**Background**

People recovering from a stroke often cannot open or close the affected hand. Therapy means curling and straightening the fingers many times a day, more than a therapist has time for. Clinics and home users need a hand rehabilitation robotic glove: a left-hand glove that moves the fingers, driven from a small unit on the table. Expected volume is 30,000 a year.

**Goals**

- Curl and straighten every digit: at least 130° in all over the joints of each finger, and 90° for the thumb.
- Make a full stroke with all five digits in 10 s or less.
- Let a helper leave out any digit.
- Help to hold a cup or ball of 0.2 kg, even when one finger carries all of it.
- Let every digit go slack within 30 s when power is lost.
- Run for 2 hours on a charge.

**Constraints**

- The wearer has a medium adult hand, 77 mm across the palm and 55 mm at the wrist. From the knuckles, index, middle, ring and little finger measure 84, 93, 89 and 72 mm. The thumb's last two segments measure 73 mm together.
- The cuff must open along one side, so that a stiff hand can be laid in.
- No hard part may lie on the gripping side of the fingers.
- Glove, unit and the link between them weigh no more than 600 g.
- The unit stays within 125 mm across and 65 mm high, without the link.
- The link is at least 0.9 m long and stands a pull of 50 N.
- The unit charges from 5 V through USB-C, and takes the switch signal of a second glove through a 3.5 mm jack.

The designer's answer:

## What one finger has to carry

The largest load torque comes from 0.2 kg on the pad of the middle finger, 12 mm beyond its end joint. With the finger straight, that is 46 + 23 + 12 = 81 mm from the knuckle: 1.96 N × 0.081 m = 0.16 N m.

The gripping side must stay free of hard parts, so the drive sits on the back of the hand. The wearer's joints are the only pivots.

## Choosing the drive

| Choice | Taken | Alternative, at the brief's limits | Why it loses |
|---|---|---|---|
| Drive | Air bellows on the finger's back | Cords and winches | At 10 mm from a joint, 0.16 N m needs 16 N in a cord along the gripping side. Five separate digits need five winches or clutches |
| Bellows size | 18 mm over the crests, enough for a straight finger only | 14 mm | Mean area 109 mm², 10.9 N, × 13 mm = 0.14 N m, under the 0.16 needed |
| Leaving out a digit | Five hand cocks on the glove, one hose | Five more solenoid valves | 5 × 0.7 W on top of 4.4 W makes 7.9 W; 9.25 Wh then last 1.2 h |

## Turning push into curl

Each bellows lies over a strip of coated webbing that hardly stretches. Air lengthens the folds, the strip holds its length, and the pair arches. Suction shuts the folds and straightens the finger.

The mean area of the folds is 152 mm², so 100 kPa gives 15.2 N. The bellows' axis lies 15 mm from the skin, but the push reacts in the strip. At the knuckle that lever is 13 mm and the torque 0.20 N m; at the middle joint, 12 mm and 0.18 N m. At 110 kPa the strip carries 16.7 N over 12 × 1 mm, or 1.4 MPa.

Stretching folds take a growing share. I estimate 10.6 N left at half curl and 6 N at full curl, to be tested. Suction of 56 kPa gives 8.5 N, so with the finger nearly straight, opening is weaker than closing.

The bellows are blow-moulded in flexible PVC, with a mean skin of 0.5 mm. There are 14 sections from five moulds, and one short shape serves seven places. The four sections of thumb and little finger that follow a bent back are blown in an arch. This costs them an estimated fifth of their opening torque.

Collars, couplers, tip caps and the fingers' inlets hold the bellows in seats sewn to the strips; a tape ties the thumb's inlet to the wrap. Holders and seats are PVC too, so that solvent welds them to each other and to the bellows. End caps and finger inlets take the whole push, so their feet are 10.4 mm long against 6 mm elsewhere.

## Finding 28 mm along the back

A curl of 160° is 2.8 rad. With the finger's back about 10 mm from the joint centres, it needs 28 mm more length. The fingertip slides 14 mm into its cot. The neoprene behind the knuckles stretches by the other 14 mm, a quarter of its 56 mm. Its pull against the curl is missing from the forces above, and has to be measured. Each finger's air line lies in a bow at least 16 mm longer than its chord, so it can follow.

## Letting go without power

One 2.5 l/min diaphragm pump serves all digits. Two three-way valves reverse it: pump and both coils on closes the hand, and the pump alone opens it. With everything off, pressure leaves through the normally open valve, the pump's flaps and the other valve.

Suction cannot leave that way, because the flaps shut against it. A 0.15 mm bleed in the tee lets in about 2.8 ml/s. Glove and hose hold about 72 ml, so 72 × 0.55 / 2.8 = 14 s at a steady rate, and about 20 s as the flow fades. At 100 kPa the bleed takes 0.34 l/min of the 0.42 that the pump still gives.

A two-way cock would keep the air of a digit that is shut off. The cocks are three-way ones, and open the shut digit to the room through a hole in their side. The narrowest bore on that way is 1.9 mm, with (1.9 / 0.15)² = 160 times the bleed's area. Even the whole glove would lose its suction through it in 20 / 160 = 0.13 s, and its pressure nearly as fast, so one digit is slack within a second.

A relief valve opens at 100 kPa and passes the full flow at 110. I estimate that a group of folds bows sideways at 140 kPa, to be tested.

## One hose and a round unit

The supply hose is PVC, 6 × 4 mm. It is solvent-welded into a manifold on the back of the wrist, and ends in a bayonet plug at the unit. The thumb's hoses are the same size. The fingers' lines flex at every stroke and are silicone, 5 × 3 mm. The lines on the glove turn their corners on a radius of three diameters; the two short tubes at the pump, which stay still, turn on 2.7.

A 50 N pull puts 25 N on each 2 mm bayonet pin. At 1.25 mm from the shank that is 31 N mm / 0.785 mm³ = 40 MPa, where acetal yields at about 65. The pins' sharp roots must be rounded.

The pump lies across the base in foam, the two valves are stacked beside it, and the cell stands on edge. The controller hangs under the face. Only leads with the same pin-out share a plug type, so a swapped plug cannot bypass the charger.

The USB-C socket stands on a small board of its own in the base, where two webs take the push of the plug. A 5.1 kΩ resistor on each of its two CC contacts makes any USB-C source give 5 V. These resistors, the controller chip and the lamps are not in the model yet. The charger is soldered under the main board, near the cell's socket. At 0.5 A it needs at least 2.5 / 0.5 = 5 h for an empty cell.

## Pieces at 30,000 a year

| Pieces | Material | Process | What it asks of the shape |
|---|---|---|---|
| Wrap, cots, thumb covers | Fabric | Heat-set over a pad, trimmed | Smooth arches without pleats |
| Panels, flap, strap, bindings, patches, finger backs and strips | Fabric, coated webbing | Die-cut | Flat outlines |
| Gusset, thumb strips, loops, tie, band | Fabric, coated webbing | Laser-cut, set over a warm form | Bends about parallel lines |
| Bellows | PVC | Blow-moulded | Rounded crests and roots |
| Seats, holders, inlets | PVC | Injection-moulded | Draft; plain sockets |
| Shell, base, manifold, baffle, clamp, badge | ABS | Injection-moulded | Even walls; slides for side ports |
| Lens; diffusers | Acrylic; PC | Injection-moulded | Flat pieces |
| Hose plug, air socket; tee | Acetal; PP | Injection-moulded; socket thread chased | Core pins for the bores |
| Boards; touch springs | FR4; spring steel | Etched and reflowed; coiled | Round board, notched for the posts |
| Pads, tapes; pump sleeve | Foam | Die-cut; sawn | Plain outlines |

Pump, valves, cell, relief valve, bleed, cocks, hoses, jack, USB-C socket, charger, lead plugs and sockets, O-ring, nuts, feet and screws are bought.

## Sew flat, weld last

The cloth of the hand's back is sewn while it lies open. Seats follow by their flanges, then cots, palm and flap. Only then are the stiff holders welded into the seats, and the bellows let in from the side. Manifold, cocks and lines come last.

In the unit, the air set goes into the base as one group. The lid is held 50 mm above it while leads and outlet tube are connected, then closed by four screws. The same slack serves a change of cell. A leaking bellows cannot be unplugged, because its necks are welded.

## Verdict against the brief

| Target | Verdict |
|---|---|
| 130° per finger, 90° thumb | To be tested on stiff hands; the layout allows 160° on the long fingers, 150° on the little finger and 100° on the thumb |
| Stroke in 10 s | Missed by estimate at the full 100 kPa; to be tested on stiff hands, and with the wider bellows. The folds take 15.2 − 6 = 9.2 N at full curl, so a slack hand is closed at 9.2 N / 152 mm², or about 60 kPa. They grow by about 30 ml, so a closing stroke up to 100 kPa takes (72 + 30) × 2 − 72 × 0.44 = 172 ml of free air. With all five digits the first 152 ml, up to 80 kPa, take 6 s at about 24 ml/s, and a slack hand is closed by then. Then the flow left by the bleed falls from 9 to 1.3 ml/s, about 4 on average, and the last 20 ml take 5 s more: a hand that needs the full 100 kPa takes 11 s, so the pump must give more. Opening to −50 kPa lets out 102 ml at 42 ml/s, then 66 ml at about 16: 7 s |
| Leave out any digit | Met: one cock each |
| 0.2 kg on one finger | Missed from half curl on, by estimate. Met straight (0.20 against 0.16 N m); half curled, 10.6 N × 13 mm = 0.138 N m stand against 0.149; fully curled, 6 N × 13 mm over 63 mm holds about 0.13 kg. The bellows must be wider over the crests, to leave 1.96 N × 63 mm / 13 mm = 9.5 N at full curl after the neoprene's pull; their size, and the pressure at which they bow, have to be worked out |
| Slack in 30 s | To be tested for the release of pressure from open digits; they lose suction in about 20 s. A digit whose cock is shut is open to the room, and slack within a second |
| 2 h on a charge | Not shown: 3.7 V × 2.5 Ah / 4.4 W = 2.1 h leaves 0.2 W for controller and lamps, whose draw has to be worked out. An aged cell will fall short, so it must be larger |
| Hand size, opening cuff | Met: inside, the wrap is 82 − 4 = 78 mm across the palm and 60 − 4 = 56 mm at the wrist, the digits are as given, and the palm is sewn on the thumb's side only |
| No hard part on the gripping side | Met: only cloth lies there |
| 600 g | Met by estimate as drawn: 530 g. What the model lacks must stay within the other 70 g |
| Unit 125 × 65 mm | Met: 112 mm over the air socket, 56.5 mm over the key domes |
| Link 0.9 m, 50 N | Length met, about 1.0 m. Pins hold once their roots are rounded; the hose's grip on its barb and the glue under the manifold's band are to be tested |
| USB-C, 3.5 mm jack | Jack met. USB-C has its socket and a charger that takes 5 V, and is met once the two resistors are on its board |

Some weak spots stay open. The controller works by time, without pressure or position sensing; it needs a pressure sensor, to spare a stiff hand. There is no emergency stop beyond the power key and a twist of the hose plug. This one weighs most, since a stiff hand can be hurt: a push button near the wearer's free hand must cut the current to pump and coils, without the controller, and open the hose to the room, or suction pulls on for about 20 s. Its switch, its air valve and the room for both have to be worked out. The fatigue life of the bellows is untested, and must be shown by cycling the wider ones before release. A thumb run alone to its end can meet the little finger's tip, so its stroke must then end sooner; whether that leaves it 90° has to be worked out.

## No finger may stay bent against the wearer's will

The model below still lacks the stop button, the wider bellows, the stronger pump, the larger cell and the pressure sensor. All hold up its release, and without the button no patient may wear it.

design.py (build123d, millimetres) builds the pieces and their assembly, and ends with product, the parts list, where each made piece names the folder of its shop programs. Its other words: bodies: what moves as one, the first standing still; joins: how the copies of a body hold; joints: a tree, each at 0 in the pose drawn; cables: drawn only; order: each copy with the way it comes from, and how far; show: about six seconds of the product at work; stands: false if it is held, hung or bolted down; mounted: what a wall, door or bench holds; slings: cloth or cord fast to two bodies; yearly: how many are made in a year; spec: the ratings, loads, sizes and flows of such a product; drives: what moves each axis; tools: tool points with their payload. Part 1 of 3:

FILE: design.py
"""Pneumatic hand rehabilitation glove, left hand, with its round pump unit."""

import math
from bisect import bisect
from collections import namedtuple
from functools import cache
from itertools import accumulate

from build123d import *


LOW = (Align.CENTER, Align.CENTER, Align.MIN)
HIGH = (Align.CENTER, Align.CENTER, Align.MAX)
CUT = Mode.SUBTRACT

# ---- Digits. A digit's frame: y toward the tip, z toward the palm, origin on the skin of the knuckle.
HAND = Pos(3, 0, 51) * Rot(0, 16, 0)
WRAP_END, HAND_DEPTH = 66, 21
HAND_BACK = HAND * Pos(0, WRAP_END, 0) * Rot(0, -1.5, 0) * Pos(0, 0, -HAND_DEPTH) * Rot(2, 0, 0) * Pos(0, -WRAP_END, 0)  # the plane behind the middle finger
ARCH, ARCH_AT = 14, HAND_BACK * Pos(-14.5, 105) * Rot(0, 0, 5)  # the glove turns by this angle round the index's side of the hand
INDEX_BACK = ARCH_AT * Rot(0, ARCH, 0) * ARCH_AT.inverse() * HAND_BACK
RING_ARCH, ARCH_SPAN = 16, 18  # and by this one, so far across, round the ring finger's side
RING_BACK = ARCH_AT * Pos(ARCH_SPAN, 0) * Rot(0, -RING_ARCH, 0) * Pos(-ARCH_SPAN, 0) * ARCH_AT.inverse() * HAND_BACK
BACK_PLANES = {"Index": INDEX_BACK, "Middle": HAND_BACK, "Ring": RING_BACK}
CLOTH = 1.5  # orange laminate
# Places along a straight digit count from its knuckle. groups: the middle of each group of folds, with its angle; holders: inlet, collars, couplers and cap;
# ends: the holders at which the sections of bellows end, one section for each joint; bones: the wearer's, of a medium hand; cot: its length
Digit = namedtuple("Digit", "knuckle groups holders ends bones cot folds group_l", defaults=[5, 14])
STRAIGHT = (dict.fromkeys((0, 22, 44, 66), 0), (-11, 11, 33, 55, 77), (-11, 11, 55, 77))
DIGITS = {
    "Thumb": Digit(Pos(-36.8, 69.3, 64) * Rot(0, 0, 6.5) * Rot(14, 0, 0) * Rot(0, 67, 0), {-20: 8, 0: 32, 20: 17, 40: 39, 60: 9}, (-30, -10, 10, 30, 50, 70), (-30, 30, 70), (40, 33), None, 4, 12),
    "Index": Digit(INDEX_BACK * Pos(-27.5, 99.5, -CLOTH) * Rot(0, 0, 11.5), *STRAIGHT, (42, 22, 20), 45),
    "Middle": Digit(HAND_BACK * Pos(-4.5, 101.5, -CLOTH) * Rot(0, 0, -3), *STRAIGHT, (46, 23, 24), 51),
    "Ring": Digit(RING_BACK * Pos(16.5, 99.5, -CLOTH) * Rot(0, 0, -15), *STRAIGHT, (43, 23, 23), 54),
    "Little": Digit(Pos(38.5, 96, 41.5) * Rot(0, 0, -19) * Rot(0, -4, 0) * Rot(25, 0, 0), {0: 45, 34: 45, 56: 0}, (-11, 17, 45, 67), (-11, 17, 45, 67), (34, 19, 19), 35),
}
FINGERS = ("Index", "Middle", "Ring", "Little")
LONG = FINGERS[:3]
HINGES = {name: (0, *accumulate(d.bones[:-1])) for name, d in DIGITS.items()}
CUPPED = {"Little": {-35: 25}}  # the hand is cupped: here the little finger's back rises from the wrap by this angle
CURL = {"Thumb": (50, 50), "Index": (55, 60, 45), "Middle": (55, 60, 45), "Ring": (55, 60, 45), "Little": (60, 55, 35)}  # 100, 160 and 150 in all
# A full curl needs 28 more along the back of a finger. Its tip slides half of that into the cot; for the other half the neoprene
# between cuff and knuckle panel stretches by a quarter, and the inlet comes forward and draws out the bow of its air line
COT_SPARE = 14
COT_ENDS = {name: sum(DIGITS[name].bones) + COT_SPARE + CLOTH for name in FINGERS}
COT_MOUTHS = {name: COT_ENDS[name] - DIGITS[name].cot for name in FINGERS}

# ---- Textiles
NEOPRENE = 2
WEBBING, WEBBING_W = 1, 12
TAPE = 1  # hook tape
THREAD = 0.5  # a row of stitches
COT_W, COT_H, COT_FULL, COT_DOME = 25, 20, 3, 14
CRESCENT_W, CRESCENT_D = 15, 6.5
LOOP_MID, LOOP_SIDE, LOOP_TOP = 15, 11, 4  # width of the finger loop at its crown and its seams; its flat crown
LITTLE_LOOP = (10, 8)  # the little finger's is narrower
# The middle back laps on the inside of its neighbours; the middle strip laps on their outside by one and a half widths or more, and is box-stitched
STRIP_LAP, MIDDLE_BACK_L, JOINT_GAP = 1.5 * WEBBING_W, 28, 1.5
ROOT_W, ROOT_Y, FULL_Y = 17, 4, 18  # a back widens from its tail to ROOT_W at ROOT_Y, and to the cot's width at FULL_Y
PANEL_EDGE, ROOT_START, LITTLE_START = -7, -34, -55  # back and strip lap the knuckle panel by 27, and the little finger's the wrap by 20
RUN_DATUM, KINK_RADIUS = 1, 3  # a back or strip has its origin this far from its start, and rounds a joint on this radius
ARCH_RADIUS = 3
PANEL_EAR = [(-39, 101), (-44, 95), (-36, 85), (-30, 72), (-26, 54), (5.5, 54), (5.5, 66.5), (15, 66.5)]  # the panel over the knuckles laps the wrap by 12
WRAP_ROWS = [(-2, -33, 27, 14.9, 19), (15, -36, 31, 15.8, 19), (30, -37, 35.5, 16.6, 20), (46, -38, 39.5, 17.4, 21), (WRAP_END, -39, 43, 18.5, HAND_DEPTH)]  # y, x0, x1, palm, back
PALM_FULL, BACK_FULL = 3.5, 2.5
PALM_SLOPE = 3
PALM_AT = HAND * Pos(0, 0, 15) * Rot(PALM_SLOPE, 0, 0)
SEAM_X, CUFF_GAPE, CUFF_SINK = -36, 1.2, 0.8  # the palm is sewn to the back on the thumb's side only, and gapes by that angle under the flap
WRAP_PALM_AT = HAND * Pos(SEAM_X, 0, 0) * Rot(0, -CUFF_GAPE, 0) * Pos(-SEAM_X, 0, 0)
FLAP_AT = PALM_AT * Pos(0, 0, TAPE)
HOOK_L, HOOK_W, HOOK_AT = 40, 30, (-6, 28)  # hook tape under the flap, which closes on the pile that faces the wrap
FLAP_TAPER, FLAP_FOLD, FLAP_ROLL = 13.5, 12.8, (95, 15)  # the flap turns down round the slanted edge of the hand, to its seam on the back
FLAP_EDGE = [(0, 60), (-17, 57), (-31.5, 46), (-42.5, 29), (-42.5, 13), (-32, 0), (-16, -2.5), (0, 2)]
THENAR_AT, THENAR_ROLL = PALM_AT * Pos(-38, 70, 0) * Rot(0, 0, 21), (39.5, 6)  # it slopes down over the thumb's root
NECKLINE = [(32, -20.5), (24, -13), (17, -5), (13, 2)]
BINDING_W = 3.5
BADGE_D, BADGE_H, BADGE_AT = 9, 1.8, (-18, 28)
GUSSET_AT = HAND * Pos(43, 66, 0) * Rot(0, 0, -12) * Rot(0, -90, 0)
GUSSET_L, GUSSET_FLAT, GUSSET_ROLL = 30, 8, (70, 12)
STRAP_AT = FLAP_AT * Pos(13, 68, NEOPRENE) * Rot(0, 0, -61)
STRAP_W, STRAP_L, STRAP_KINK, STRAP_STUB, STRAP_ROOT_W = 21, 60, 28, 19, 22
STUB_AT = STRAP_AT * Rot(0, 0, STRAP_KINK)
WEB_W, WEB_SLANT, WEB_RADIUS = 10, 10, 5  # the strap runs on through the thumb's web to the panel
WEB_LEGS = [(45, 13.5), (-30, 23), (75, 8.5), (81, 8)]  # its bends and the length after each
PATCH_L, PATCH_W, PATCH_AT = 22, 11, 41
TIE_W, TIE_LEGS = 12.5, {1: [(44, 14)], -1: [(10, 7), (13, 9)]}  # the tape fills the thumb inlet's bow; on each side, its bends and the length after each
BAND_W, BAND_LEGS = 8, {1: [(67.5, 26)], -1: [(90, 5), (5, 17)]}  # the band over the manifold
THUMB_SEAM = Pos(0, 17.5, 17.6) * Rot(77, 0, 0)  # plane of the thumb cot's seam, in the thumb's frame
THUMB_BACK_ROWS = [(0, -12, 12, 6.8), (5, -12.5, 12.5, 9.6), (9, -13, 13, 10.8), (14, -13, 13, 11.1), (22, -13, 13, 9.8), (30, -12.5, 12.5, 8.2), (52, -11, 11, 3.6)]
THUMB_COT_ROWS = [(9, -13, 13, 17), (14, -13, 13, 16.5), (22, -13, 13, 15), (30, -12.5, 12.5, 13), (52, -11, 11, 9)]
THUMB_DOME, THUMB_FULL = 11, 2.4
THUMB_TAIL, THUMB_TAIL_ROLL = 5, (20, 3)  # behind its first seat the thumb's strip comes down on the wrap
SLEEVE_AT = Pos(0, 0, 13) * Rot(0, 180, 0)
SLEEVE_ROWS = [(4, -12.5, 12.5, 14.3), (14, -13, 13, 14.5), (21, -13.5, 13.5, 13.7), (28.5, -14, 14, 11.7)]

# ---- Actuators
AXIS_DEPTH = 15  # from the skin to the bellows' axis
CREST_D, NECK_D = 18, 10.5
CREST_ROUND, OPEN_CREST_ROUND, ROOT_ROUND = 0.8, 1.2, 0.5  # radius of a shut fold's crest, of a stretched one's, and of every root
# A group of five folds has 0.33 N/mm and squirms at 140 kPa against the relief valve's 110; at full curl 6 N of its thrust are left
SKIN = 0.5  # a fold's mean skin, from 0.4 at the crest to 0.7 at the root
NECK_SKIN = 0.9
HOLDER_L, HOLDER_D, PAD_W, LIP = 7.6, 14.6, 9, 1.2
MOUTH = 6  # a neck is pinched into its collar from the side
SOCKET_D, LIP_BORE = NECK_D + 0.1, 7.5  # a neck is solvent-welded by its moulded outside into a plain socket, and butts on the lip; its bore fits nothing
SEAT_TOP = CLOTH + 2 * WEBBING  # depth of the seats' sewn face; those of inlet and cap stand on one ply, and are higher by the other
SEAT_W, SEAT_L, SEAT_H, SEAT_FLOOR = 16, 8.4, 3.4, 1
FLANGE_L, FLANGE_T, END_FLANGE_T = 3, 1, 1.5  # every seat is sewn on by a flange at each end
TAIL_L, TAIL_RIB = 14, 2  # the inlet's seat has a long, ribbed one, against tipping
FOLD_NOTCH = 9  # the wall of an end seat is notched for the last fold
FOOT_W, FOOT_L, FOOT_PLAY = 11.6, 6, 0.05  # a foot is solvent-welded into its seat
END_FOOT_L = 10.4  # under tip cap and inlet, which take the bellows' thrust
END_SHIFT = (END_FOOT_L - HOLDER_L) / 2
SEAT_REACH = SEAT_L / 2 + FLANGE_L
END_REACH = SEAT_REACH + (END_FOOT_L - FOOT_L) / 2 + END_SHIFT
CAP_L, CAP_W, CAP_SLANT = 11.6, 15, 6
BARB_D, BARB_STEM, BARB_L, AIR_D = 4.8, 4.2, 7, 2.4  # for hose of 4 bore
INLET_L, BOW_W, BOW_L, BOW_BAR, BOW_T = 6, 23, 17, 2, 3
BOW_RING_D, BOW_RING_L = 9.4, 4
HOSE_D, HOSE_BORE, TUBE_D, TUBE_BORE = 6, 4, 5, 3
SMALL_BARB, SMALL_BORE = dict(crest=3.8, stem=3.3, long=6), 1.9  # for tube of 3 bore
LINE_BARB = dict(crest=4.5, stem=4, long=6, lead=0.3)  # for the fingers' lines, which flex: it stretches their silicone by half
SMALL_TUBE = dict(outside=TUBE_D, bore=TUBE_BORE)
BEND = 3

# ---- Cocks and manifold, under the wrist
COCK_D, COCK_HALF, COCK_PITCH, PLUG_D, LEVER_L = 9.5, 4.5, 14, 6, 13
THUMB_COCK_W, THUMB_COCK_HALF = 8.5, 6  # the thumb's cock is a block
# Each finger's line of 5 x 3 tube lies in a bow that is 16 or more longer than its chord, for the 14 that the inlet comes forward
# From each barb's tip to its corner, the bow's corner on the hand, and the flank that carries the cock: staggered, to leave room round the levers
Bow = namedtuple("Bow", "rear front corner flank")
BOWS = {"Index": Bow(12.5, 4.5, (-33, 35, -55), 1), "Middle": Bow(7, 13, (-30.5, 57, -49), 0), "Ring": Bow(14.5, 4.5, (-12.5, 42.5, -43), 1), "Little": Bow(4, 12, (12.5, 58.5, -39), 0)}
CORNER = 5  # from a barb's tip to the corner of its hose's bend
MANIFOLD_AT = HAND * Pos(4, -1, -24.4)
MANIFOLD_W, MANIFOLD_HALF, MANIFOLD_T, MANIFOLD_WALL, MANIFOLD_ROUND = 56, 11, 11, 2.2, 3
HOSE_PORT, THUMB_PORT = 14, -4
SLEEVE_D, HOSE_GRIP = 9, 10  # the supply hose is solvent-welded into a sleeve
THUMB_COCK, THUMB_CORNER, THUMB_COCK_ROLL = (-36, -5, 46), 6, 62
FEED_COURSE = [(-39, -72, 37), (-2, -72, 22)]
HOSE_COURSE = [(127.5, 180, 31), (128.5, 208, 20), (126.5, 240, 9), (117, 295, 3.8), (90, 348, 3.2), (30, 372, 3.2), (-38, 330, 3.2), (-115, 185, 3.2), (-178, 45, 3.2), (-165, -50, 3.2), (-100, -95, 3.4), (-30, -110, 5), (10, -72, 15)]


# ---------------------------------------------------------------- smooth bodies and cloth
def arch(y, x0, x1, base, high, full):
    """Half of a super-ellipse across Y. full: 2 an ellipse, 4 nearly square."""
    turns = [k * math.pi / 400 for k in range(401)]
    rise = [abs(math.sin(t)) ** (2 / full) if 0 < k < 400 else 0 for k, t in enumerate(turns)]
    fine = [Vector((x0 + x1) / 2 + (x1 - x0) / 2 * math.copysign(abs(math.cos(t)) ** (2 / full), math.cos(t)), y, base + high * r) for t, r in zip(turns, rise)]
    run = [0, *accumulate((b - a).length for a, b in zip(fine, fine[1:]))]
    spots = [(bisect(run, s := run[-1] * k / 12) - 1, s) for k in range(1, 12)]
    points = [fine[0], *(fine[i] + (fine[i + 1] - fine[i]) * ((s - run[i]) / (run[i + 1] - run[i])) for i, s in spots), fine[-1]]
    ways = [Vector(0, 0, way * math.copysign(run[-1] / 12, high)) for way in (1, -1)]
    return Edge.make_spline(points, ways, parameters=list(range(13)), scale=False)


def even(rows, count=20):
    """Rows at even steps, on curves that pass through the given ones and never overshoot them."""
    steps = [math.hypot(b[0] - a[0], max(abs(v - u) for u, v in zip(a[1:], b[1:]))) for a, b in zip(rows, rows[1:])]
    rates = [[(v - u) / h for u, v in zip(a, b)] for a, b, h in zip(rows, rows[1:], steps)]
    slopes = [rates[0], *([2 * p * q / (p + q) if p * q > 0 else 0 for p, q in zip(a, b)] for a, b in zip(rates, rates[1:])), rates[-1]]
    out = []
    for i in range(count):
        s, k = i * sum(steps) / (count - 1), 0
        while k < len(steps) - 1 and s > steps[k]:
            s, k = s - steps[k], k + 1
        t, h = s / steps[k], steps[k]
        out.append([(1 + 2 * t) * (1 - t) ** 2 * a + t * (1 - t) ** 2 * h * p + t * t * (3 - 2 * t) * b + t * t * (t - 1) * h * q for a, b, p, q in zip(rows[k], rows[k + 1], slopes[k], slopes[k + 1])])
    return out


def domed(rows, depth):
    """The rows with their last one rounded off over that depth."""
    y, x0, x1, *highs = rows[-1]
    mid = (x0 + x1) / 2
    shares = (1, 0.99, 0.97, 0.93, 0.87, 0.8, 0.7, 0.6, 0.5, 0.4, 0.3, 0.2, 0.12)
    return [*rows[:-1], *((y - depth * (1 - math.sqrt(1 - f * f)), mid + (x0 - mid) * f, mid + (x1 - mid) * f, *(h * f for h in highs)) for f in shares)]


def last(rows, full, cloth=0.0, dome=0.0):
    """A solid arch along Y through rows (y, x0, x1, height). With cloth: the pad under a cloth of that thickness, which runs on past its edges."""
    sunk = 0.3 * bool(cloth)
    if cloth:
        near = [(rows[max(k - 1, 0)], rows[min(k + 1, len(rows) - 1)]) for k in range(len(rows))]
        inset = [[cloth * math.hypot(1, (b[i] - a[i]) / (b[0] - a[0])) for i in (1, 2, 3)] for a, b in near]
        rows = [(y, x0 + i0, x1 - i1, high - i2 + sunk) for (y, x0, x1, high), (i0, i1, i2) in zip(rows, inset)]
        rows[0] = (rows[0][0] - 1, *rows[0][1:])
        rows[-1] = (rows[-1][0] + (-cloth if dome else 1), *rows[-1][1:])
    wires = []
    for y, x0, x1, high in even(domed(rows, dome - cloth) if dome else rows):
        corners = [(x0, y, -sunk), *([(x0, y, -2 * cloth), (x1, y, -2 * cloth)] if cloth else []), (x1, y, -sunk)]
        wires.append(Wire([arch(y, x0, x1, -sunk, high, full), *(Edge.make_line(a, b) for a, b in zip(corners, corners[1:]))]))
    return Solid.make_loft(wires)


def shaped(rows, full, cloth, dome=0.0):
    """Cloth that is stretched over its pad."""
    with BuildPart() as part:
        add(last(rows, full, 0, dome))
        add(last(rows, full, cloth, dome), mode=CUT)
    return part.part


def neutral(radius, thick):
    return 0.38 if radius <= thick else 0.43 if radius <= 3 * thick else 0.5


def allowance(angle, radius, thick):
    return math.radians(abs(angle)) * (radius + neutral(radius, thick) * thick)


def draped(blank, thick, rolls=()):
    """A flat blank, rolled about lines along Y. rolls: (x where it starts, angle, inside radius), outward from x = 0; a positive angle rolls up."""
    def between(a, b):
        return blank.face() & Face(Wire.make_polygon([(a, -300), (b, -300), (b, 300), (a, 300)]))

    with BuildPart() as part:
        for way in (1, -1):
            place, x = Location(), 0
            for start, angle, radius in [*sorted((r for r in rolls if r[0] * way > 0), key=lambda r: abs(r[0])), (way * 300, 0, 0)]:
                extrude(place * Pos(-x, 0, 0) * between(x, start).face(), thick, dir=(place * Pos(0, 0, 1)).position - place.position)
                place, x = place * Pos(start - x, 0, 0), start
                if angle:
                    centre, long, ribs = radius + thick if angle > 0 else -radius, way * allowance(angle, radius, thick), []
                    for k in range(9):
                        turned = place * Pos(0, 0, centre) * Rot(0, -way * angle * k / 8, 0) * Pos(0, 0, -centre)
                        ends = [v.Y for v in (blank.face() & Edge.make_line((x + long * k / 8, -300), (x + long * k / 8, 300))).vertices()]
                        ribs.append(turned * Wire.make_polygon([(0, min(ends), 0), (0, max(ends), 0), (0, max(ends), thick), (0, min(ends), thick)]))
                    add(Solid.make_loft(ribs))
                    place, x = turned, x + long
    return part.part


# ---------------------------------------------------------------- where things lie on a digit
def kinks(name):
    """Where a digit's back bends, and by how much."""
    return sorted((y, angle) for y, angle in (DIGITS[name].groups | CUPPED.get(name, {})).items() if angle)


@cache
def station(name, y):
    """The frame inside a digit's back, that far along it, and past a bend that lies there."""
    place = DIGITS[name].knuckle
    passed = [(at, -angle) for at, angle in kinks(name)[::-1] if y < at < 0] + [(at, angle) for at, angle in kinks(name) if 0 <= at <= y]
    for at, angle in passed:
        place = place * Pos(0, at) * Rot(angle, 0, 0) * Pos(0, -at)
    return place * Pos(0, y)


def links(name):
    """The frames of the links, each at the hinge where it starts."""
    return [station(name, y) for y in HINGES[name]]


def cot_at(name):
    return station(name, COT_MOUTHS[name])


# ---------------------------------------------------------------- wrap, flap and strap
PALM_ROWS = [(y, x0, x1, palm - CUFF_SINK) for y, x0, x1, palm, _ in WRAP_ROWS]
BACK_ROWS = [(y, -x1, -x0, back) for y, x0, x1, _, back in WRAP_ROWS]


def make_wrap_palm():
    return shaped(PALM_ROWS, PALM_FULL, NEOPRENE)


def make_wrap_back():
    return shaped(BACK_ROWS, BACK_FULL, NEOPRENE)


def blank_gusset():
    half = GUSSET_FLAT / 2 + allowance(*GUSSET_ROLL, NEOPRENE) + 2
    with BuildSketch() as blank:
        Polygon((-half, 0), (half, 0), (half, 3), (GUSSET_FLAT / 2 - 1, GUSSET_L), (1 - GUSSET_FLAT / 2, GUSSET_L), (-half, 3), align=None)
    return blank.sketch, NEOPRENE, [(way * GUSSET_FLAT / 2, *GUSSET_ROLL) for way in (1, -1)]


def make_gusset():
    return draped(*blank_gusset())


FLAP_FRAME = FLAP_AT * Pos(FLAP_FOLD, 0, 0) * Rot(0, 0, -FLAP_TAPER) * Pos(-1, 0, 0)


def blank_flap():
    tail = 1 + allowance(*FLAP_ROLL, NEOPRENE) + 7
    with BuildSketch() as blank:
        with BuildLine():
            Spline(FLAP_EDGE)
            Polyline(FLAP_EDGE[-1], (tail, 5), (tail, 58), FLAP_EDGE[0])
        make_face()
    return blank.sketch, NEOPRENE, [(1, -FLAP_ROLL[0], FLAP_ROLL[1])]


def make_flap():
    return draped(*blank_flap())


def blank_flap_hook():
    with BuildSketch() as blank:
        RectangleRounded(HOOK_W, HOOK_L, 6)
    return blank.sketch, TAPE, []


def make_flap_hook():
    return flat(*blank_flap_hook())


def inside_edge(points, by):
    """Points that lie on the left of a curved edge."""
    edge = Edge.make_spline([Vector(p) for p in points])
    return [edge @ t + (edge % t).cross(Vector(0, 0, -by)) for t in (0.01, *(k / 8 for k in range(1, 8)), 0.99)]


def blank_binding(points):
    inner = inside_edge(points, BINDING_W)
    with BuildSketch() as blank:
        with BuildLine():
            Spline(points)
            Line(points[-1], inner[-1])
            Spline(inner[::-1])
            Line(inner[0], points[0])
        make_face()
    return blank.sketch, TAPE, []


def flat(blank, thick, _):
    with BuildPart() as part:
        extrude(blank, thick, dir=(0, 0, 1))
    return part.part


def make_binding(points):
    return flat(*blank_binding(points))


def blank_thenar_panel():
    with BuildSketch() as blank:
        with BuildLine():
            Spline(NECKLINE)
            Polyline(NECKLINE[-1], (2, 1), (0.5, -6), (-5.6, -5), (-6, 1), (-10, 1), (-10, -12), (-7, -29), (-1, -34), (8, -28), (22, -24.5), (32, -24), NECKLINE[0])
        make_face()
    return blank.sketch, TAPE, [(-1, -THENAR_ROLL[0], THENAR_ROLL[1])]


def make_thenar_panel():
    return draped(*blank_thenar_panel())


def make_badge():
    with BuildPart() as badge:
        with BuildSketch(Plane.XZ):
            with BuildLine():
                Polyline((0, BADGE_H), (0, 0), (BADGE_D / 2, 0), (BADGE_D / 2 - 0.1, BADGE_H / 2))
                TangentArc((0, BADGE_H), (BADGE_D / 2 - 0.1, BADGE_H / 2), tangent=(1, 0))
            make_face()
        revolve(axis=Axis.Z)
    return badge.part


def blank_strap():
    """Along -x through the thumb's web, and kinked toward its hook patch."""
    x, rolls, half = STRAP_STUB, [], STRAP_W / 2
    for angle, long in WEB_LEGS:
        rolls.append((-x, -angle, WEB_RADIUS))
        x += allowance(angle, WEB_RADIUS, CLOTH) + long
    with BuildSketch(mode=Mode.PRIVATE) as end:
        Rectangle(STRAP_L, STRAP_W, align=(Align.MIN, Align.CENTER))
        fillet(end.vertices().group_by(Axis.X)[-1], 7)
    with BuildSketch() as blank:
        add(end.sketch, rotation=-STRAP_KINK)
        Circle(half)
        edge = [(rolls[1][0], half), (rolls[2][0] - WEB_RADIUS, half), (-x, half - WEB_SLANT)]
        Polygon((0, half), *edge[1:], *((s, y - WEB_W) for s, y in edge[::-1]), (-STRAP_STUB, -half), (0, -half), align=None)
    return blank.sketch, CLOTH, rolls


def make_strap():
    return draped(*blank_strap())


def blank_patch():
    with BuildSketch() as blank:
        RectangleRounded(PATCH_L, PATCH_W, 2.5)
    return blank.sketch, TAPE, []


def make_patch():
    return flat(*blank_patch())


def blank_strap_root():
    roll, radius = 6, CLOTH
    with BuildSketch() as blank:
        with Locations((-3, 0)):
            Rectangle(3 + roll + allowance(150, radius, CLOTH) + 3, STRAP_ROOT_W, align=(Align.MIN, Align.CENTER))
    return blank.sketch, CLOTH, [(roll, -150, radius)]


def make_strap_root():
    return draped(*blank_strap_root())


def blank_saddle(wide, half, radius, legs):
    """A tape that lies over something and comes down on both sides of it."""
    ends, rolls = dict.fromkeys(legs, half), []
    for side, bends in legs.items():
        for angle, long in bends:
            rolls.append((side * ends[side], -angle, radius))
            ends[side] += allowance(angle, radius, WEBBING) + long
    with BuildSketch() as blank:
        with Locations((-ends[-1], 0)):
            Rectangle(sum(ends.values()), wide, align=(Align.MIN, Align.CENTER))
    return blank.sketch, WEBBING, rolls


def blank_tie():
    return blank_saddle(TIE_W, BOW_T / 2, WEBBING, TIE_LEGS)


def make_tie():
    return draped(*blank_tie())


def blank_band():
    return blank_saddle(BAND_W, MANIFOLD_W / 2 - MANIFOLD_ROUND, MANIFOLD_ROUND, BAND_LEGS)


def make_band():
    return draped(*blank_band())


# ---------------------------------------------------------------- the cloth on the digits
def cot_rows(name):
    long, half = DIGITS[name].cot, COT_W / 2
    return [(0, -half, half, COT_H - 0.2), (0.2 * long, -half, half, COT_H - 0.2), (0.5 * long, -half, half, COT_H - 0.7), (long, -half, half, COT_H - 2.5)]


def crescent(grown, low, high):
    with BuildPart() as boss:
        with BuildSketch(Plane.XY.offset(low)):
            Ellipse(CRESCENT_W / 2 + grown, CRESCENT_D + grown)
        extrude(amount=high - low)
    return boss.part


def make_cot(name):
    with BuildPart() as cot:
        add(last(cot_rows(name), COT_FULL, 0, COT_DOME))
        if name in LONG:  # the crescent at the crease, with its turned-up edge
            add(crescent(CLOTH - 0.2, 5, COT_H).split(Plane.XZ, Keep.BOTTOM))
            add(crescent(0, 4, COT_H + 1), mode=CUT)
        add(last(cot_rows(name), COT_FULL, CLOTH, COT_DOME), mode=CUT)
    return cot.part


def blank_loop(mid=LOOP_MID, side=LOOP_SIDE):
    radius = (COT_W - LOOP_TOP) / 2 - CLOTH
    half = LOOP_TOP / 2 + allowance(90, radius, CLOTH) + COT_H - 2 * CLOTH - radius
    with BuildSketch() as blank:
        with BuildLine():
            Polyline((-half, -side), (-half, 0), (half, 0), (half, -side))
            ThreePointArc((half, -side), (0, -mid), (-half, -side))
        make_face()
    return blank.sketch, CLOTH, [(way * LOOP_TOP / 2, -90, radius) for way in (1, -1)]


def make_loop(*widths):
    return draped(*blank_loop(*widths))


PANEL_AT = ARCH_AT * Pos(ARCH_RADIUS, 0, -CLOTH)


def blank_panel():
    """It carries the three long fingers from the wrap to their knuckles, and takes the strap's end."""
    edge = [BACK_PLANES[name].inverse() * station(name, PANEL_EDGE) * Pos(side * ROOT_W / 2, 0) for name in LONG[::-1] for side in (1, -1)]
    corners = [(PANEL_AT.inverse() * HAND_BACK * corner).position for corner in (*(Pos(x, y) for x, y in PANEL_EAR), *edge)]
    with BuildSketch() as blank:
        Polygon(*((corner.X, corner.Y) for corner in corners), align=None)
    index_side, ring_side = (ARCH_RADIUS * math.tan(math.radians(angle / 2)) for angle in (ARCH, RING_ARCH))
    return blank.sketch, CLOTH, [(index_side - ARCH_RADIUS, ARCH, ARCH_RADIUS), (ARCH_SPAN - ring_side - ARCH_RADIUS, RING_ARCH, ARCH_RADIUS)]


def make_panel():
    return draped(*blank_panel())


def back_run(name, joint):
    """The length of a finger's back that crosses one joint: its edge as (place, width), its thickness, and the depth of its inner face."""
    middle, mouth = HINGES[name][1], COT_MOUTHS[name]
    start, end = (ROOT_START, HINGES["Index"][1]) if name in LONG else (LITTLE_START, middle)
    return [([(start, WEBBING_W), (ROOT_Y, ROOT_W), (FULL_Y, COT_W), (end - JOINT_GAP, COT_W)], CLOTH, 0),
            ([(mouth - MIDDLE_BACK_L, COT_W), (mouth, COT_W)], CLOTH, -CLOTH),
            ([(middle + JOINT_GAP, COT_W), (COT_ENDS[name] - COT_DOME, COT_W)], CLOTH, 0)][joint]


def strip_run(name, joint):
    """The same for the blue strip under the seats, which takes the bellows' thrust."""
    holders, middle = DIGITS[name].holders, list(DIGITS[name].groups)[-2]
    ends = [(ROOT_START if name in LONG else LITTLE_START, middle - JOINT_GAP), (holders[1] - SEAT_REACH, middle + JOINT_GAP + STRIP_LAP), (middle + JOINT_GAP, holders[-1] + END_REACH)][joint]
    return [(y, WEBBING_W) for y in ends], WEBBING, CLOTH + WEBBING * (joint == 1)


def blank_run(name, edge, thick, depth):
    """A length of back or strip, along x."""
    (start, _), (end, _), radius = edge[0], edge[-1], KINK_RADIUS + depth
    bends = [(y, angle, KINK_RADIUS * math.tan(math.radians(angle / 2))) for y, angle in kinks(name) if start < y < end]

    def unrolled(y):
        return y - start - RUN_DATUM + sum(allowance(angle, radius, thick) - 2 * tangent for at, angle, tangent in bends if at < y)

    side = [(unrolled(y), wide / 2) for y, wide in edge]
    with BuildSketch() as blank:
        Polygon(*((x, -half) for x, half in side), *side[::-1], align=None)
    return blank.sketch, thick, [(unrolled(y) - tangent, angle, radius) for y, angle, tangent in bends]


def blank_back(name, joint):
    outline, thick, rolls = blank_run(name, *back_run(name, joint))
    with BuildSketch() as blank:
        add(outline)
        if joint == 2:
            with Locations((outline.bounding_box().max.X, 0)):
                Ellipse(COT_DOME, COT_W / 2)
    return blank.sketch, thick, rolls


def blank_strip(name, joint):
    return blank_run(name, *strip_run(name, joint))


def laid(blank):
    return draped(*blank) if blank[2] else flat(*blank)


def make_back(name, joint):
    return laid(blank_back(name, joint))


def make_strip(name, joint):
    return laid(blank_strip(name, joint))


def make_thumb_sleeve():
    return shaped(SLEEVE_ROWS, COT_FULL, CLOTH)


def make_thumb_back():
    return shaped(THUMB_BACK_ROWS, COT_FULL, CLOTH, THUMB_DOME)


def make_thumb_cot():
    return shaped(THUMB_COT_ROWS, THUMB_FULL, CLOTH, THUMB_DOME)


def blank_thumb_strip(tip):
    """Along x from the middle of the first seat, or of the second. The root length carries three seats; the tip length laps under it, rises by a ply to the fourth seat and sinks again to the last."""
    d = DIGITS["Thumb"]
    here, x, rolls = d.holders[1 + tip], 0, []
    for (y, angle), (before, after) in zip(kinks("Thumb")[1 + tip:], [(0, 0), (0, WEBBING), (WEBBING, 0)] if tip else [(WEBBING, WEBBING)] * 2):
        turn, half = math.radians(angle), math.tan(math.radians(angle / 2))
        radius = (d.group_l / 2 / half if after >= before else KINK_RADIUS) + CLOTH + before
        into, out = ((b - a * math.cos(turn)) / math.sin(turn) + (CLOTH - radius) * half for a, b in ((before, after), (after, before)))
        rolls.append((x + y - here + into, angle, radius))
        here, x = y, rolls[-1][0] + allowance(angle, radius, WEBBING) + out
    end = x - here + (d.holders[-1] + END_REACH if tip else d.holders[3] + SEAT_L / 2)
    start = -RUN_DATUM
    if not tip:  # its tail comes down on the wrap
        rolls.append((-SEAT_REACH, *THUMB_TAIL_ROLL))
        start = -SEAT_REACH - THUMB_TAIL
    with BuildSketch() as blank:
        with Locations((start, 0)):
            Rectangle(end - start, WEBBING_W, align=(Align.MIN, Align.CENTER))
    return blank.sketch, WEBBING, rolls


def make_thumb_strip(tip):
    return draped(*blank_thumb_strip(tip))


# ---------------------------------------------------------------- bellows and their holders
def fold_outline(pitch, inset):
    """Points of one fold from root to root: length from its middle, radius, and the shift along the axis that lays them inset under the outer skin."""
    crest = CREST_ROUND if pitch < 4 else OPEN_CREST_ROUND
    run, rise = pitch / 2, (CREST_D - NECK_D) / 2 - crest - ROOT_ROUND
    flank = math.atan2(rise, run) + math.asin((crest + ROOT_ROUND) / math.hypot(run, rise))
    half = [(crest * math.sin(a), CREST_D / 2 - crest + (crest - inset) * math.cos(a), -inset * math.sin(a)) for a in (0.2 * flank, 0.6 * flank, flank)]
    half += [(run - ROOT_ROUND * math.sin(a), NECK_D / 2 + ROOT_ROUND - (ROOT_ROUND + inset) * math.cos(a), -inset * math.sin(a)) for a in (flank, 0.6 * flank, 0.2 * flank)]
    return [*((-s, r, -shift) for s, r, shift in half[::-1]), *half]


def bellows_course(name, part, inside=False):
    """Frames on the axis, each with its radius, from the middle of the first holder."""
    d = DIGITS[name]
    (here, end), neck, place = d.ends[part:part + 2], NECK_D / 2 - SKIN * inside, Location()
    course = [(Pos(0, LIP / 2, 0), neck)]
    for y, turn in [(y, turn) for y, turn in d.groups.items() if here < y < end]:
        radius = d.group_l / 2 / math.tan(math.radians(turn / 2)) + AXIS_DEPTH if turn else 0
        long = radius * math.radians(turn) if turn else d.group_l
        start, pitch = place * Pos(0, y - d.group_l / 2 - here, 0), long / d.folds

        def along(s):
            return start * Pos(0, 0, radius) * Rot(turn * s / long, 0, 0) * Pos(0, 0, -radius) if turn else start * Pos(0, s, 0)

        course.append((start * Pos(0, -ROOT_ROUND - SKIN * inside, 0), neck))
        course += [(along((f + 0.5) * pitch + s) * Pos(0, shift, 0), r) for f in range(d.folds) for s, r, shift in fold_outline(pitch, SKIN * inside)]
        course.append((along(long) * Pos(0, ROOT_ROUND + SKIN * inside, 0), neck))
        here, place = y + d.group_l / 2, along(long)
    return course + [(place * Pos(0, end - here - LIP / 2, 0), neck)]


def turned(course, past=0.0):
    """The solid through a course of circles, run on past both ends."""
    course = [(course[0][0] * Pos(0, -past, 0), course[0][1]), *course[1:-1], (course[-1][0] * Pos(0, past, 0), course[-1][1])]
    with BuildPart() as solid:
        if abs(course[-1][0].position.Z) < 1e-6:
            with BuildSketch():
                Polygon((0, course[0][0].position.Y), *((r, at.position.Y) for at, r in course), (0, course[-1][0].position.Y), align=None)
            revolve(axis=Axis.Y)
        else:
            add(Solid.make_loft([at * Wire.make_circle(r, Plane((0, 0, 0), (0, 0, 1), (0, 1, 0))) for at, r in course], ruled=True))
    return solid.part


def make_bellows(name, part):
    with BuildPart() as bellows:
        add(turned(bellows_course(name, part)))
        add(turned(bellows_course(name, part, True), 1), mode=CUT)
    return bellows.part


# Holders are built with the bellows' axis along Z and the foot toward +Y.
HOLDER = Pos(0, 0, -AXIS_DEPTH) * Rot(90, 0, 0) * Rot(0, 180, 0)
SOLE = AXIS_DEPTH - SEAT_TOP - SEAT_FLOOR  # from the axis to the foot's sole
SEAT_RIM = AXIS_DEPTH - SEAT_TOP - SEAT_H
RELIEF_W, RELIEF_TOP = FOOT_W - 4, HOLDER_D / 2 + 0.2  # the foot is cored out


def foot_outline():
    """The foot, with a lead-in on each side."""
    half = [(FOOT_W / 2 - 0.4, SOLE), (FOOT_W / 2, SOLE - 0.5), (FOOT_W / 2, 3.6)]
    with BuildSketch() as foot:
        Polygon(*half[::-1], *((-x, y) for x, y in half), align=None)
        with Locations((0, SOLE)):
            Rectangle(RELIEF_W, 2 * (SOLE - RELIEF_TOP), mode=CUT)
    return foot.sketch


def holder_outline(pad=PAD_W):
    with BuildSketch() as outline:
        Circle(HOLDER_D / 2)
        with Locations((0, -CREST_D / 2 + 0.4)):
            RectangleRounded(pad, 4, 0.6, align=(Align.CENTER, Align.MIN))
    return outline.sketch


def holder_body():
    with BuildPart() as holder:
        extrude(holder_outline(), HOLDER_L / 2, both=True, taper=1)
        extrude(foot_outline(), FOOT_L / 2, both=True)
    return holder.part


def make_collar():
    with BuildPart() as collar:
        add(holder_body())
        for way in (LOW, HIGH):
            Cone(*((NECK_D / 2, NECK_D / 2 + 0.08)[::1 if way is LOW else -1]), 4, align=way, mode=CUT)
        with BuildSketch():  # the mouth, with its lead-in
            Polygon((0, MOUTH / 2), (5.5, MOUTH / 2), (9, MOUTH / 2 + 1.5), (9, -MOUTH / 2 - 1.5), (5.5, -MOUTH / 2), (0, -MOUTH / 2), align=None)
        extrude(amount=4, both=True, taper=-1, mode=CUT)
    return collar.part


# Half outline (radius, length) of the socket for a neck, from the lip's bore to the lead-in
SOCKET = [(LIP_BORE / 2, LIP / 2), (SOCKET_D / 2, LIP / 2), (SOCKET_D / 2 + 0.05, HOLDER_L / 2 - 0.5), (SOCKET_D / 2 + 0.55, HOLDER_L / 2 + 0.1)]


def socket_cut(way, floor):
    """The socket for a bellows' neck, and the lip's bore down to that floor."""
    return spun([(r, way * z) for r, z in [(LIP_BORE / 2 + 0.01 * floor, floor), *SOCKET]], Axis.Z)


def make_coupler():
    with BuildPart() as coupler:
        add(holder_body())
        for way in (1, -1):
            add(socket_cut(way, 0), mode=CUT)
    return coupler.part


def make_tip_cap():
    """A collar with its pad, and a slanted end plate with a round crown."""
    with BuildPart() as cap:
        with BuildSketch(Plane.XY.offset(HOLDER_L / 2)) as outline:
            with Locations((0, SEAT_RIM)):
                Rectangle(CAP_W, SEAT_RIM + CREST_D / 2, align=(Align.CENTER, Align.MAX))
            fillet(outline.vertices().group_by(Axis.Y)[0], CAP_W / 3)
        extrude(amount=CAP_L - HOLDER_L, taper=1)
        split(bisect_by=Plane(Pos(0, SEAT_RIM, CAP_L - HOLDER_L / 2) * Rot(CAP_SLANT, 0, 0)), keep=Keep.BOTTOM)
        fillet(cap.faces().sort_by(Axis.Z)[-1].edges().sort_by(Axis.Y)[:-1], 1)
        with BuildSketch(Plane.XY.offset(HOLDER_L / 2)):
            add(holder_outline(PAD_W - 2))
        extrude(amount=-HOLDER_L, taper=1)
        with BuildSketch(Plane.XY.offset(HOLDER_L / 2)) as foot:
            add(foot_outline())
        for long in (END_FOOT_L - HOLDER_L, -HOLDER_L):
            extrude(foot.sketch, long, taper=0.5)
        add(socket_cut(-1, -HOLDER_L / 2), mode=CUT)
    return cap.part


SEAT = Pos(0, 0, -SEAT_TOP) * Rot(0, 180, 0)


def make_seat(foot=FOOT_L, behind=FLANGE_L, flange=FLANGE_T, raised=0):
    half = (foot + SEAT_L - FOOT_L) / 2
    with BuildPart() as seat:
        with BuildSketch():
            RectangleRounded(SEAT_W, 2 * half, 1)
        extrude(amount=SEAT_H + raised, taper=1)
        with BuildSketch():
            with Locations((0, (FLANGE_L - behind) / 2)):
                RectangleRounded(WEBBING_W, behind + 2 * half + FLANGE_L, 0.9)
        extrude(amount=flange, taper=1)
        with BuildSketch(Plane.XY.offset(SEAT_FLOOR + raised)):
            Rectangle(FOOT_W + 2 * FOOT_PLAY, foot + 2 * FOOT_PLAY)
        extrude(amount=SEAT_H, taper=-1, mode=CUT)
    return seat.part


def thrust_seat(behind, folds):
    """The seat at an end of the bellows. folds: the way along Y that they lie."""
    with BuildPart() as seat:
        add(make_seat(END_FOOT_L, behind, END_FLANGE_T, WEBBING))
        with Locations((0, folds * END_FOOT_L / 2, SEAT_H)):
            Box(FOLD_NOTCH, SEAT_L, WEBBING, align=LOW, mode=CUT)
    return seat.part


def make_end_seat():
    """The thrust's 220 N mm put 13 N on a row of stitches, and 5 MPa into its flange."""
    return thrust_seat(FLANGE_L, -1)


def make_inlet_seat():
    """Its tail is sewn on along both sides of the rib."""
    wall = (END_FOOT_L + SEAT_L - FOOT_L) / 2 - 0.5
    with BuildPart() as seat:
        add(thrust_seat(TAIL_L, 1))
        with BuildSketch(Plane.YZ):
            Polygon((-wall, 0), (-wall, SEAT_H + WEBBING), (-wall - TAIL_L / 4, SEAT_H + WEBBING), (0.5 - wall - TAIL_L, END_FLANGE_T), (0.5 - wall - TAIL_L, 0), align=None)
        extrude(amount=TAIL_RIB / 2, both=True)
    return seat.part


def barb(y, way, crest=BARB_D, stem=BARB_STEM, long=BARB_L, lead=0):
    """Half outline (radius, y) of a hose barb, from its root at y to its tip."""
    tip = stem / 2 - 0.2
    outline = [(stem / 2, 0), (stem / 2, long - 3.4), (crest / 2, long - 3.1), (tip, long - lead), *([(tip - lead, long)] if lead else [])]
    return [(r, y + way * s) for r, s in outline]


def spun(points, axis=Axis.Y):
    """A half outline (radius, length) turned about Y, or about Z."""
    with BuildPart() as solid:
        with BuildSketch(Plane.XY if axis == Axis.Y else Plane.XZ):
            Polygon((0, points[0][1]), *points, (0, points[-1][1]), align=None)
        revolve(axis=axis)
    return solid.part


def inlet_bore(shank):
    bore, long = (AIR_D - 0.3, BARB_L) if shank else (SMALL_BORE, LINE_BARB["long"])
    end = HOLDER_L / 2 - INLET_L - shank - long
    return [*SOCKET[:0:-1], (bore / 2 - 0.01 * end, LIP / 2), (bore / 2, end - 0.1)]


def make_inlet(shank=0):
    back = HOLDER_L / 2 - INLET_L
    with BuildPart() as inlet:
        add(spun([(HOLDER_D / 2 - 0.3, HOLDER_L / 2), (HOLDER_D / 2 - 0.3, -0.4), (3.3, back), *([(3.3, back - shank), *barb(back - shank, -1)] if shank else barb(back, -1, **LINE_BARB))]))
        if shank:  # the two bows that take a strap, and the ring between their ends
            add(spun([(BOW_RING_D / 2 - 0.5, back - shank + BOW_RING_L), (BOW_RING_D / 2, back - shank + BOW_RING_L - 0.5), (BOW_RING_D / 2, back - shank + 0.5), (BOW_RING_D / 2 - 0.5, back - shank)]))
            with BuildSketch():
                with Locations((0, back - shank / 2 + 1)):
                    RectangleRounded(BOW_W, shank + 2, 2.5)
                    RectangleRounded(BOW_W - 2 * BOW_BAR, shank + 2 - 2 * BOW_BAR, 1.2, mode=CUT)
            extrude(amount=BOW_T / 2, both=True)
        else:  # a finger's inlet stands on a foot
            with BuildSketch(Plane((0, HOLDER_L / 2, 0), x_dir=(0, 0, 1), z_dir=(0, -1, 0))):
                add(foot_outline())
            extrude(amount=END_FOOT_L, taper=0.5)
        add(spun(inlet_bore(shank)), mode=CUT)
    return inlet.part


def make_thumb_inlet():
    return make_inlet(BOW_L - 2)


# ---------------------------------------------------------------- cocks, manifold, hoses
def cock_bores(half, bore):
    with Locations((0, 0, half - 1.2)):
        Cylinder(PLUG_D / 2, 2 * half, align=HIGH, mode=CUT)
    Cylinder(bore / 2, 30, rotation=(90, 0, 0), mode=CUT)
    with Locations((-COCK_D / 2, 0)):  # the vent, which the plug joins to the digit when it is shut off
        Cylinder(bore / 2, PLUG_D, rotation=(0, 90, 0), mode=CUT)


def make_cock_body():
    with BuildPart() as body:
        Cylinder(COCK_D / 2, 2 * COCK_HALF)
        fillet(body.edges().filter_by(GeomType.CIRCLE), 0.6)
        add(spun([*barb(-COCK_D / 2, -1, **LINE_BARB)[::-1], *barb(COCK_D / 2, 1, **LINE_BARB)]))
        cock_bores(COCK_HALF, SMALL_BORE + 0.1)
    return body.part


def make_thumb_cock_body():
    with BuildPart() as body:
        Box(THUMB_COCK_W, COCK_D, 2 * THUMB_COCK_HALF)
        chamfer(body.edges(), 0.8)
        add(spun([*barb(-COCK_D / 2, -1)[::-1], *barb(COCK_D / 2, 1)]))
        cock_bores(THUMB_COCK_HALF, AIR_D)
    return body.part


def make_cock_plug(half=COCK_HALF):
    with BuildPart() as plug:
        with Locations((0, 0, half - 1.3)):
            Cylinder(PLUG_D / 2, 2 * half + 1.7, align=HIGH)
        with BuildSketch(Plane.XY.offset(-half - 1)):
            SlotOverall(LEVER_L, 2.8, rotation=90)
            Circle(PLUG_D / 2 + 0.3)
        extrude(amount=-4)
        fillet(plug.edges().group_by(Axis.Z)[0], 0.6)
        Cylinder(AIR_D / 2, 10, rotation=(90, 0, 0), mode=CUT)
        with Locations((PLUG_D / 2, 0)):  # a quarter turn brings this side hole to the digit, and the main bore to the vent
            Cylinder(SMALL_BORE / 2, PLUG_D, rotation=(0, 90, 0), mode=CUT)
    return plug.part


FRONT_PORTS = [COCK_PITCH * (k - 1.5) for k in range(4)]


def manifold_port(small=False):
    bore, long = (SMALL_BORE, LINE_BARB["long"]) if small else (AIR_D - 0.3, BARB_L)
    return spun([(bore / 2, MANIFOLD_HALF - MANIFOLD_WALL - 0.1), (bore / 2 + 0.08, MANIFOLD_HALF + long + 0.1)], Axis.Z)


def hose_sleeve_bore():
    mouth = MANIFOLD_HALF + HOSE_GRIP
    return spun([(HOSE_BORE / 2 - 0.1, MANIFOLD_HALF - MANIFOLD_WALL - 0.1), (HOSE_BORE / 2, MANIFOLD_HALF), (HOSE_D / 2 + 0.02, MANIFOLD_HALF), (HOSE_D / 2 + 0.11, mouth - 1), (HOSE_D / 2 + 0.45, mouth + 0.1)], Axis.Z)


def make_manifold_half(ports, tongue):
    """A cup that is open at z = 0; the two halves meet in a step and are welded."""
    with BuildPart() as half:
        with BuildSketch() as rim:
            RectangleRounded(MANIFOLD_W, MANIFOLD_T, MANIFOLD_ROUND)
        extrude(amount=MANIFOLD_HALF, taper=1)
        fillet(half.edges().group_by(Axis.Z)[-1], 1.5)
        with BuildSketch(Plane.YZ):  # draft on the end face
            Polygon((-6, MANIFOLD_HALF - 0.1), (0, MANIFOLD_HALF), (6, MANIFOLD_HALF - 0.1), (6, 2 * MANIFOLD_HALF), (-6, 2 * MANIFOLD_HALF), align=None)
        extrude(amount=MANIFOLD_W, both=True, mode=CUT)
        with BuildSketch():
            offset(rim.sketch, -MANIFOLD_WALL)
        extrude(amount=MANIFOLD_HALF - MANIFOLD_WALL, taper=1, mode=CUT)
        with BuildSketch():
            offset(rim.sketch, -1 - 0.1 * tongue)
            if tongue:
                offset(rim.sketch, -MANIFOLD_WALL, mode=CUT)
        extrude(amount=-1 if tongue else 1.1, mode=Mode.ADD if tongue else CUT)
        with Locations([(x, 0) for x in ports]):
            outline = barb(MANIFOLD_HALF, 1, **(LINE_BARB if tongue else {}))
            add(spun([(outline[0][0], MANIFOLD_HALF - 1), *outline], Axis.Z))
            add(manifold_port(tongue), mode=CUT)
        if not tongue:
            with Locations((HOSE_PORT, 0)):
                add(spun([(SLEEVE_D / 2, MANIFOLD_HALF - 1.5), (SLEEVE_D / 2, MANIFOLD_HALF + HOSE_GRIP - 0.3), (SLEEVE_D / 2 - 0.3, MANIFOLD_HALF + HOSE_GRIP)], Axis.Z))
                add(hose_sleeve_bore(), mode=CUT)
    return half.part


def make_manifold_front():
    return make_manifold_half(FRONT_PORTS, True)


def make_manifold_rear():
    return make_manifold_half([THUMB_PORT], False)


def ahead(frame, by):
    return (frame * Pos(0, by, 0)).position


def swept(course, outside, bore):
    with BuildPart() as part:
        with BuildSketch(Plane(course @ 0, z_dir=course % 0)):
            Circle(outside / 2)
            Circle(bore / 2, mode=CUT)
        sweep(path=course)
    return part.part


def hose(*points, outside=HOSE_D, bore=HOSE_BORE, radius=BEND * HOSE_D):
    """A hose from the root of one barb to that of another, straight but for an arc at each corner."""
    points, edges = [Vector(p) for p in points], []
    here = points[0]
    for before, corner, after in zip(points, points[1:], points[2:]):
        into, out = (corner - before).normalized(), (after - corner).normalized()
        tangent = radius * math.tan(math.radians(into.get_angle(out)) / 2)
        start, end = corner - into * tangent, corner + out * tangent
        edges += [Edge.make_line(here, start) for _ in range((start - here).length > 0.001)] + [Edge.make_tangent_arc(start, into, end)]
        here = end
    return swept(Wire([*edges, Edge.make_line(here, points[-1])]), outside, bore)


BACKWARD = Rot(0, 0, 180)

REAR_AT = MANIFOLD_AT * Pos(0, -MANIFOLD_HALF, 0) * BACKWARD


def make_hose():
    start, end = PLUG_AT * Pos(0, PLUG_END, 0), REAR_AT * Pos(-HOSE_PORT, 0, 0)
    a, b = ahead(start, BARB_L), ahead(end, HOSE_GRIP)
    with BuildLine() as course:
        Line(start.position, a)
        Spline(a, *HOSE_COURSE, b, tangents=[(a - start.position).normalized(), (end.position - b).normalized()], tangent_scalars=[1, 1])
        Line(b, end.position)
    return swept(course.wire(), HOSE_D, HOSE_BORE)


def inlet_at(name):
    return station(name, DIGITS[name].holders[0]) * Pos(0, 0, -AXIS_DEPTH) * Rot(0, 90, 0)


def inlet_barb(name):
    """A frame at the root of an inlet's barb, y toward its tip."""
    return inlet_at(name) * Pos(0, HOLDER_L / 2 - INLET_L - (BOW_L - 2) * (name == "Thumb"), 0) * BACKWARD


def line_course(name):
    """A finger's line, from the root of the manifold's barb round its bow to that of the inlet's."""
    bow, start, end = BOWS[name], MANIFOLD_AT * Pos(FRONT_PORTS[FINGERS.index(name)], MANIFOLD_HALF, 0), inlet_barb(name)
    return [start.position, ahead(start, LINE_BARB["long"] + bow.rear), (HAND * Pos(bow.corner)).position, ahead(end, LINE_BARB["long"] + bow.front), end.position]


def cock_frame(middle, along, upright):
    across = along.cross(Plane(upright).z_dir).normalized()
    return Plane(middle, x_dir=across, z_dir=across.cross(along)).location


def cock_at(name):
    """A finger's cock lies amid the straight of its flank, its lever away from the hand."""
    before, start, end, after = line_course(name)[BOWS[name].flank:][:4]
    along = (end - start).normalized()
    first, second = (BEND * TUBE_D * math.tan(math.radians(along.get_angle(leg)) / 2) for leg in (start - before, after - end))
    return cock_frame((start + end + along * (first - second)) / 2, along, HAND)


THUMB_BEND = ahead(inlet_barb("Thumb"), BARB_L + THUMB_CORNER)
COCK_AT = {"Thumb": cock_frame(THUMB_COCK, (THUMB_BEND - Vector(THUMB_COCK)).normalized(), Rot(0, THUMB_COCK_ROLL, 0))} | {name: cock_at(name) for name in FINGERS}


def make_branch(name):
    return hose(ahead(COCK_AT[name], COCK_D / 2), *line_course(name)[BOWS[name].flank + 2:], **SMALL_TUBE, radius=BEND * TUBE_D)


def make_cock_tube(name):
    return hose(*line_course(name)[:BOWS[name].flank + 2], ahead(COCK_AT[name], -COCK_D / 2), **SMALL_TUBE, radius=BEND * TUBE_D)


def make_thumb_branch():
    return hose(ahead(COCK_AT["Thumb"], COCK_D / 2), THUMB_BEND, inlet_barb("Thumb").position)


def make_thumb_feed():
    cock, port = COCK_AT["Thumb"], REAR_AT * Pos(-THUMB_PORT, 0, 0)
    return hose(ahead(cock, -COCK_D / 2), ahead(cock, -COCK_D / 2 - BARB_L - CORNER), *FEED_COURSE, ahead(port, BARB_L + CORNER), port.position)


# ---------------------------------------------------------------- the wearer's hand, a prop
FLESH = CLOTH + 0.1  # the skin lies on the knuckle panel and the middle backs
FINGER_R = (8.4, 8.1, 7.6, 7)
FOREARM_ROWS = [(-72, -39, 25, 18, 20), (-35, -33, 24, 14, 18)]
KNUCKLE_ROWS = [(80, -37, 39, 12, 18.5), (94, -35, 27, 6, 18.5), (116, -35, 24, 3, 17)]


def make_palm():
    inset = NEOPRENE + 0.4
    rows = [*FOREARM_ROWS, *((y, x0 + inset, x1 - inset, palm - inset, back - inset) for y, x0, x1, palm, back in WRAP_ROWS), *KNUCKLE_ROWS]
    with BuildPart() as palm:
        add(Solid.make_loft([Wire([arch(y, x0, x1, 0, top, 3), arch(y, x0, x1, 0, -back, BACK_FULL)]) for y, x0, x1, top, back in even(domed(rows, 12), 40)]))
        with Locations(RING_BACK * Pos(0, WRAP_END - 1, 0.2), station("Little", ROOT_START) * Pos(-SEAT_W / 2 - 1, -1, 0.2)):  # the cupped side of the hand
            Box(50, 70, 30, align=(Align.MIN, Align.MIN, Align.MAX), mode=CUT)
    return palm.part


def make_phalanx(name, link):
    d = DIGITS[name]
    if name == "Thumb":
        ends = [((1, 2, 9), 8), ((1, 36, 12), 8.5)] if link == 0 else [((0, 3, 10.5), 9), ((0, 27, 10), 6.3)]
    else:
        radii = FINGER_R[link:link + 2]
        bent = [(r + FLESH) * math.tan(math.radians(d.groups.get(y, 0) / 2)) for r, y in zip(radii, (*HINGES[name], None)[link:])]
        ends = [((0, y, r + FLESH), r) for y, r in zip((bent[0], d.bones[link] - bent[1] - radii[1] * (link == 2)), radii)]
    (a, ra), (b, rb) = ends
    long = (Vector(b) - Vector(a)).length
    with BuildPart() as phalanx:
        with BuildSketch(Plane(a, x_dir=Vector(b) - Vector(a), z_dir=(1, 0, 0))) as outline:
            with BuildLine():
                RadiusArc((-ra, 0), (0, ra), ra)
                Line((0, ra), (long, rb))
                RadiusArc((long, rb), (long + rb, 0), rb)
                Line((long + rb, 0), (-ra, 0))
            make_face()
        revolve(axis=Axis(a, Vector(b) - Vector(a)))
    return phalanx.part


# ---------------------------------------------------------------- pump unit: sizes, from the middle of its underside
UNIT = Pos(126, 78, 0)
WALL, DRAFT = 2.3, 1
FOOT_D, FOOT_H = 10, 3
SHELL_R, SPLIT, TOP, RIM = 53.5, 25, 56, 8
BASE_R, BASE_FOOT_R, BASE_EDGE = 53.1, 51.6, 4
FLOOR = FOOT_H + WALL
STEP_R, STEP_H, STEP_PLAY = 52.1, 2, 0.4  # the base's lip, inside the shell
LENS_R, LENS_T, LENS_TAPE, LENS_PLAY, LEDGE_R = 42, 2, 0.5, 0.25, 40.5
LENS_FLAT = LENS_R - 0.5  # a flat at the lens's far edge takes the gate's vestige
DECK = TOP - LENS_T - LENS_TAPE
PORT_Z, AIR_ANGLE, JACK_ANGLE = 36, 90, 112
CASE_SCREWS = [(-34, -30), (-34, 30), (34, -30), (31.5, 32.5)]  # one is offset, so that the shell seats one way only
POST_D, CUP_H = 6, 1.5  # each post of the shell drops into a cup on its tower
BOARD_R, BOARD_Z, BOARD_T = 47, 43, 1.6
BOARD_SCREWS = [(43.8 * math.cos(math.radians(a)), 43.8 * math.sin(math.radians(a))) for a in (15, 165, 270)]
TOWER_TOP = BOARD_Z - 9
BOARD_HOLE, PEG_HOLE, BOARD_NOTCH = 2.6, 2.4, 3.6
BAFFLE_PEGS = [(-24, 2), (26, 4)]
KEY_R, KEY_D, KEY_H = 35, 7.4, 0.5
KEYS = [(KEY_R * math.sin(math.radians(25 * k)), -KEY_R * math.cos(math.radians(25 * k))) for k in range(-2, 3)]
SPRING_D, SPRING_WIRE, POWER_RING_D, POWER_RING_BORE, RING_T = 5.8, 0.35, 8.8, 6.8, 1
SEGMENT_L, SEGMENT_W, SEGMENT_T, DIGIT_STEP = 13, 2, 2, 15
DIFFUSER_PLAY = 0.15
SEGMENTS = [(0, DIGIT_STEP, 0), (7.5, 7.5, 90), (7.5, -7.5, 90), (0, -DIGIT_STEP, 0), (-7.5, -7.5, 90), (-7.5, 7.5, 90), (0, 0, 0)]  # a to g
PUMP_Y, PUMP_Z, PUMP_D, MOTOR_D, PUMP_FACE, HEAD_L, MOTOR_L = -2, 20, 27, 24.4, 22, 24, 31
SLEEVE_X, SLEEVE_L, SLEEVE_T = -13, 16, 2
SLEEVE_R = MOTOR_D / 2 + SLEEVE_T
CRADLE_R = SLEEVE_R - 0.3 * SLEEVE_T  # the foam is squeezed by 30%
STOP_W, STOP_H, STOP_T, STOP_OFFSET = 6, 10, 1.4, 8  # a padded stop stands at each end of the pump
STOPS = [(PUMP_FACE, PUMP_Y + STOP_OFFSET, 1), (PUMP_FACE - HEAD_L - MOTOR_L, PUMP_Y - STOP_OFFSET, -1)]  # x, y, outward
CLAMP_W, CLAMP_T, CLAMP_EAR = 8, 1.8, 19.4
VALVE_Y, VALVE_L, VALVE_W, VALVE_H = 25, 26, 13, 13
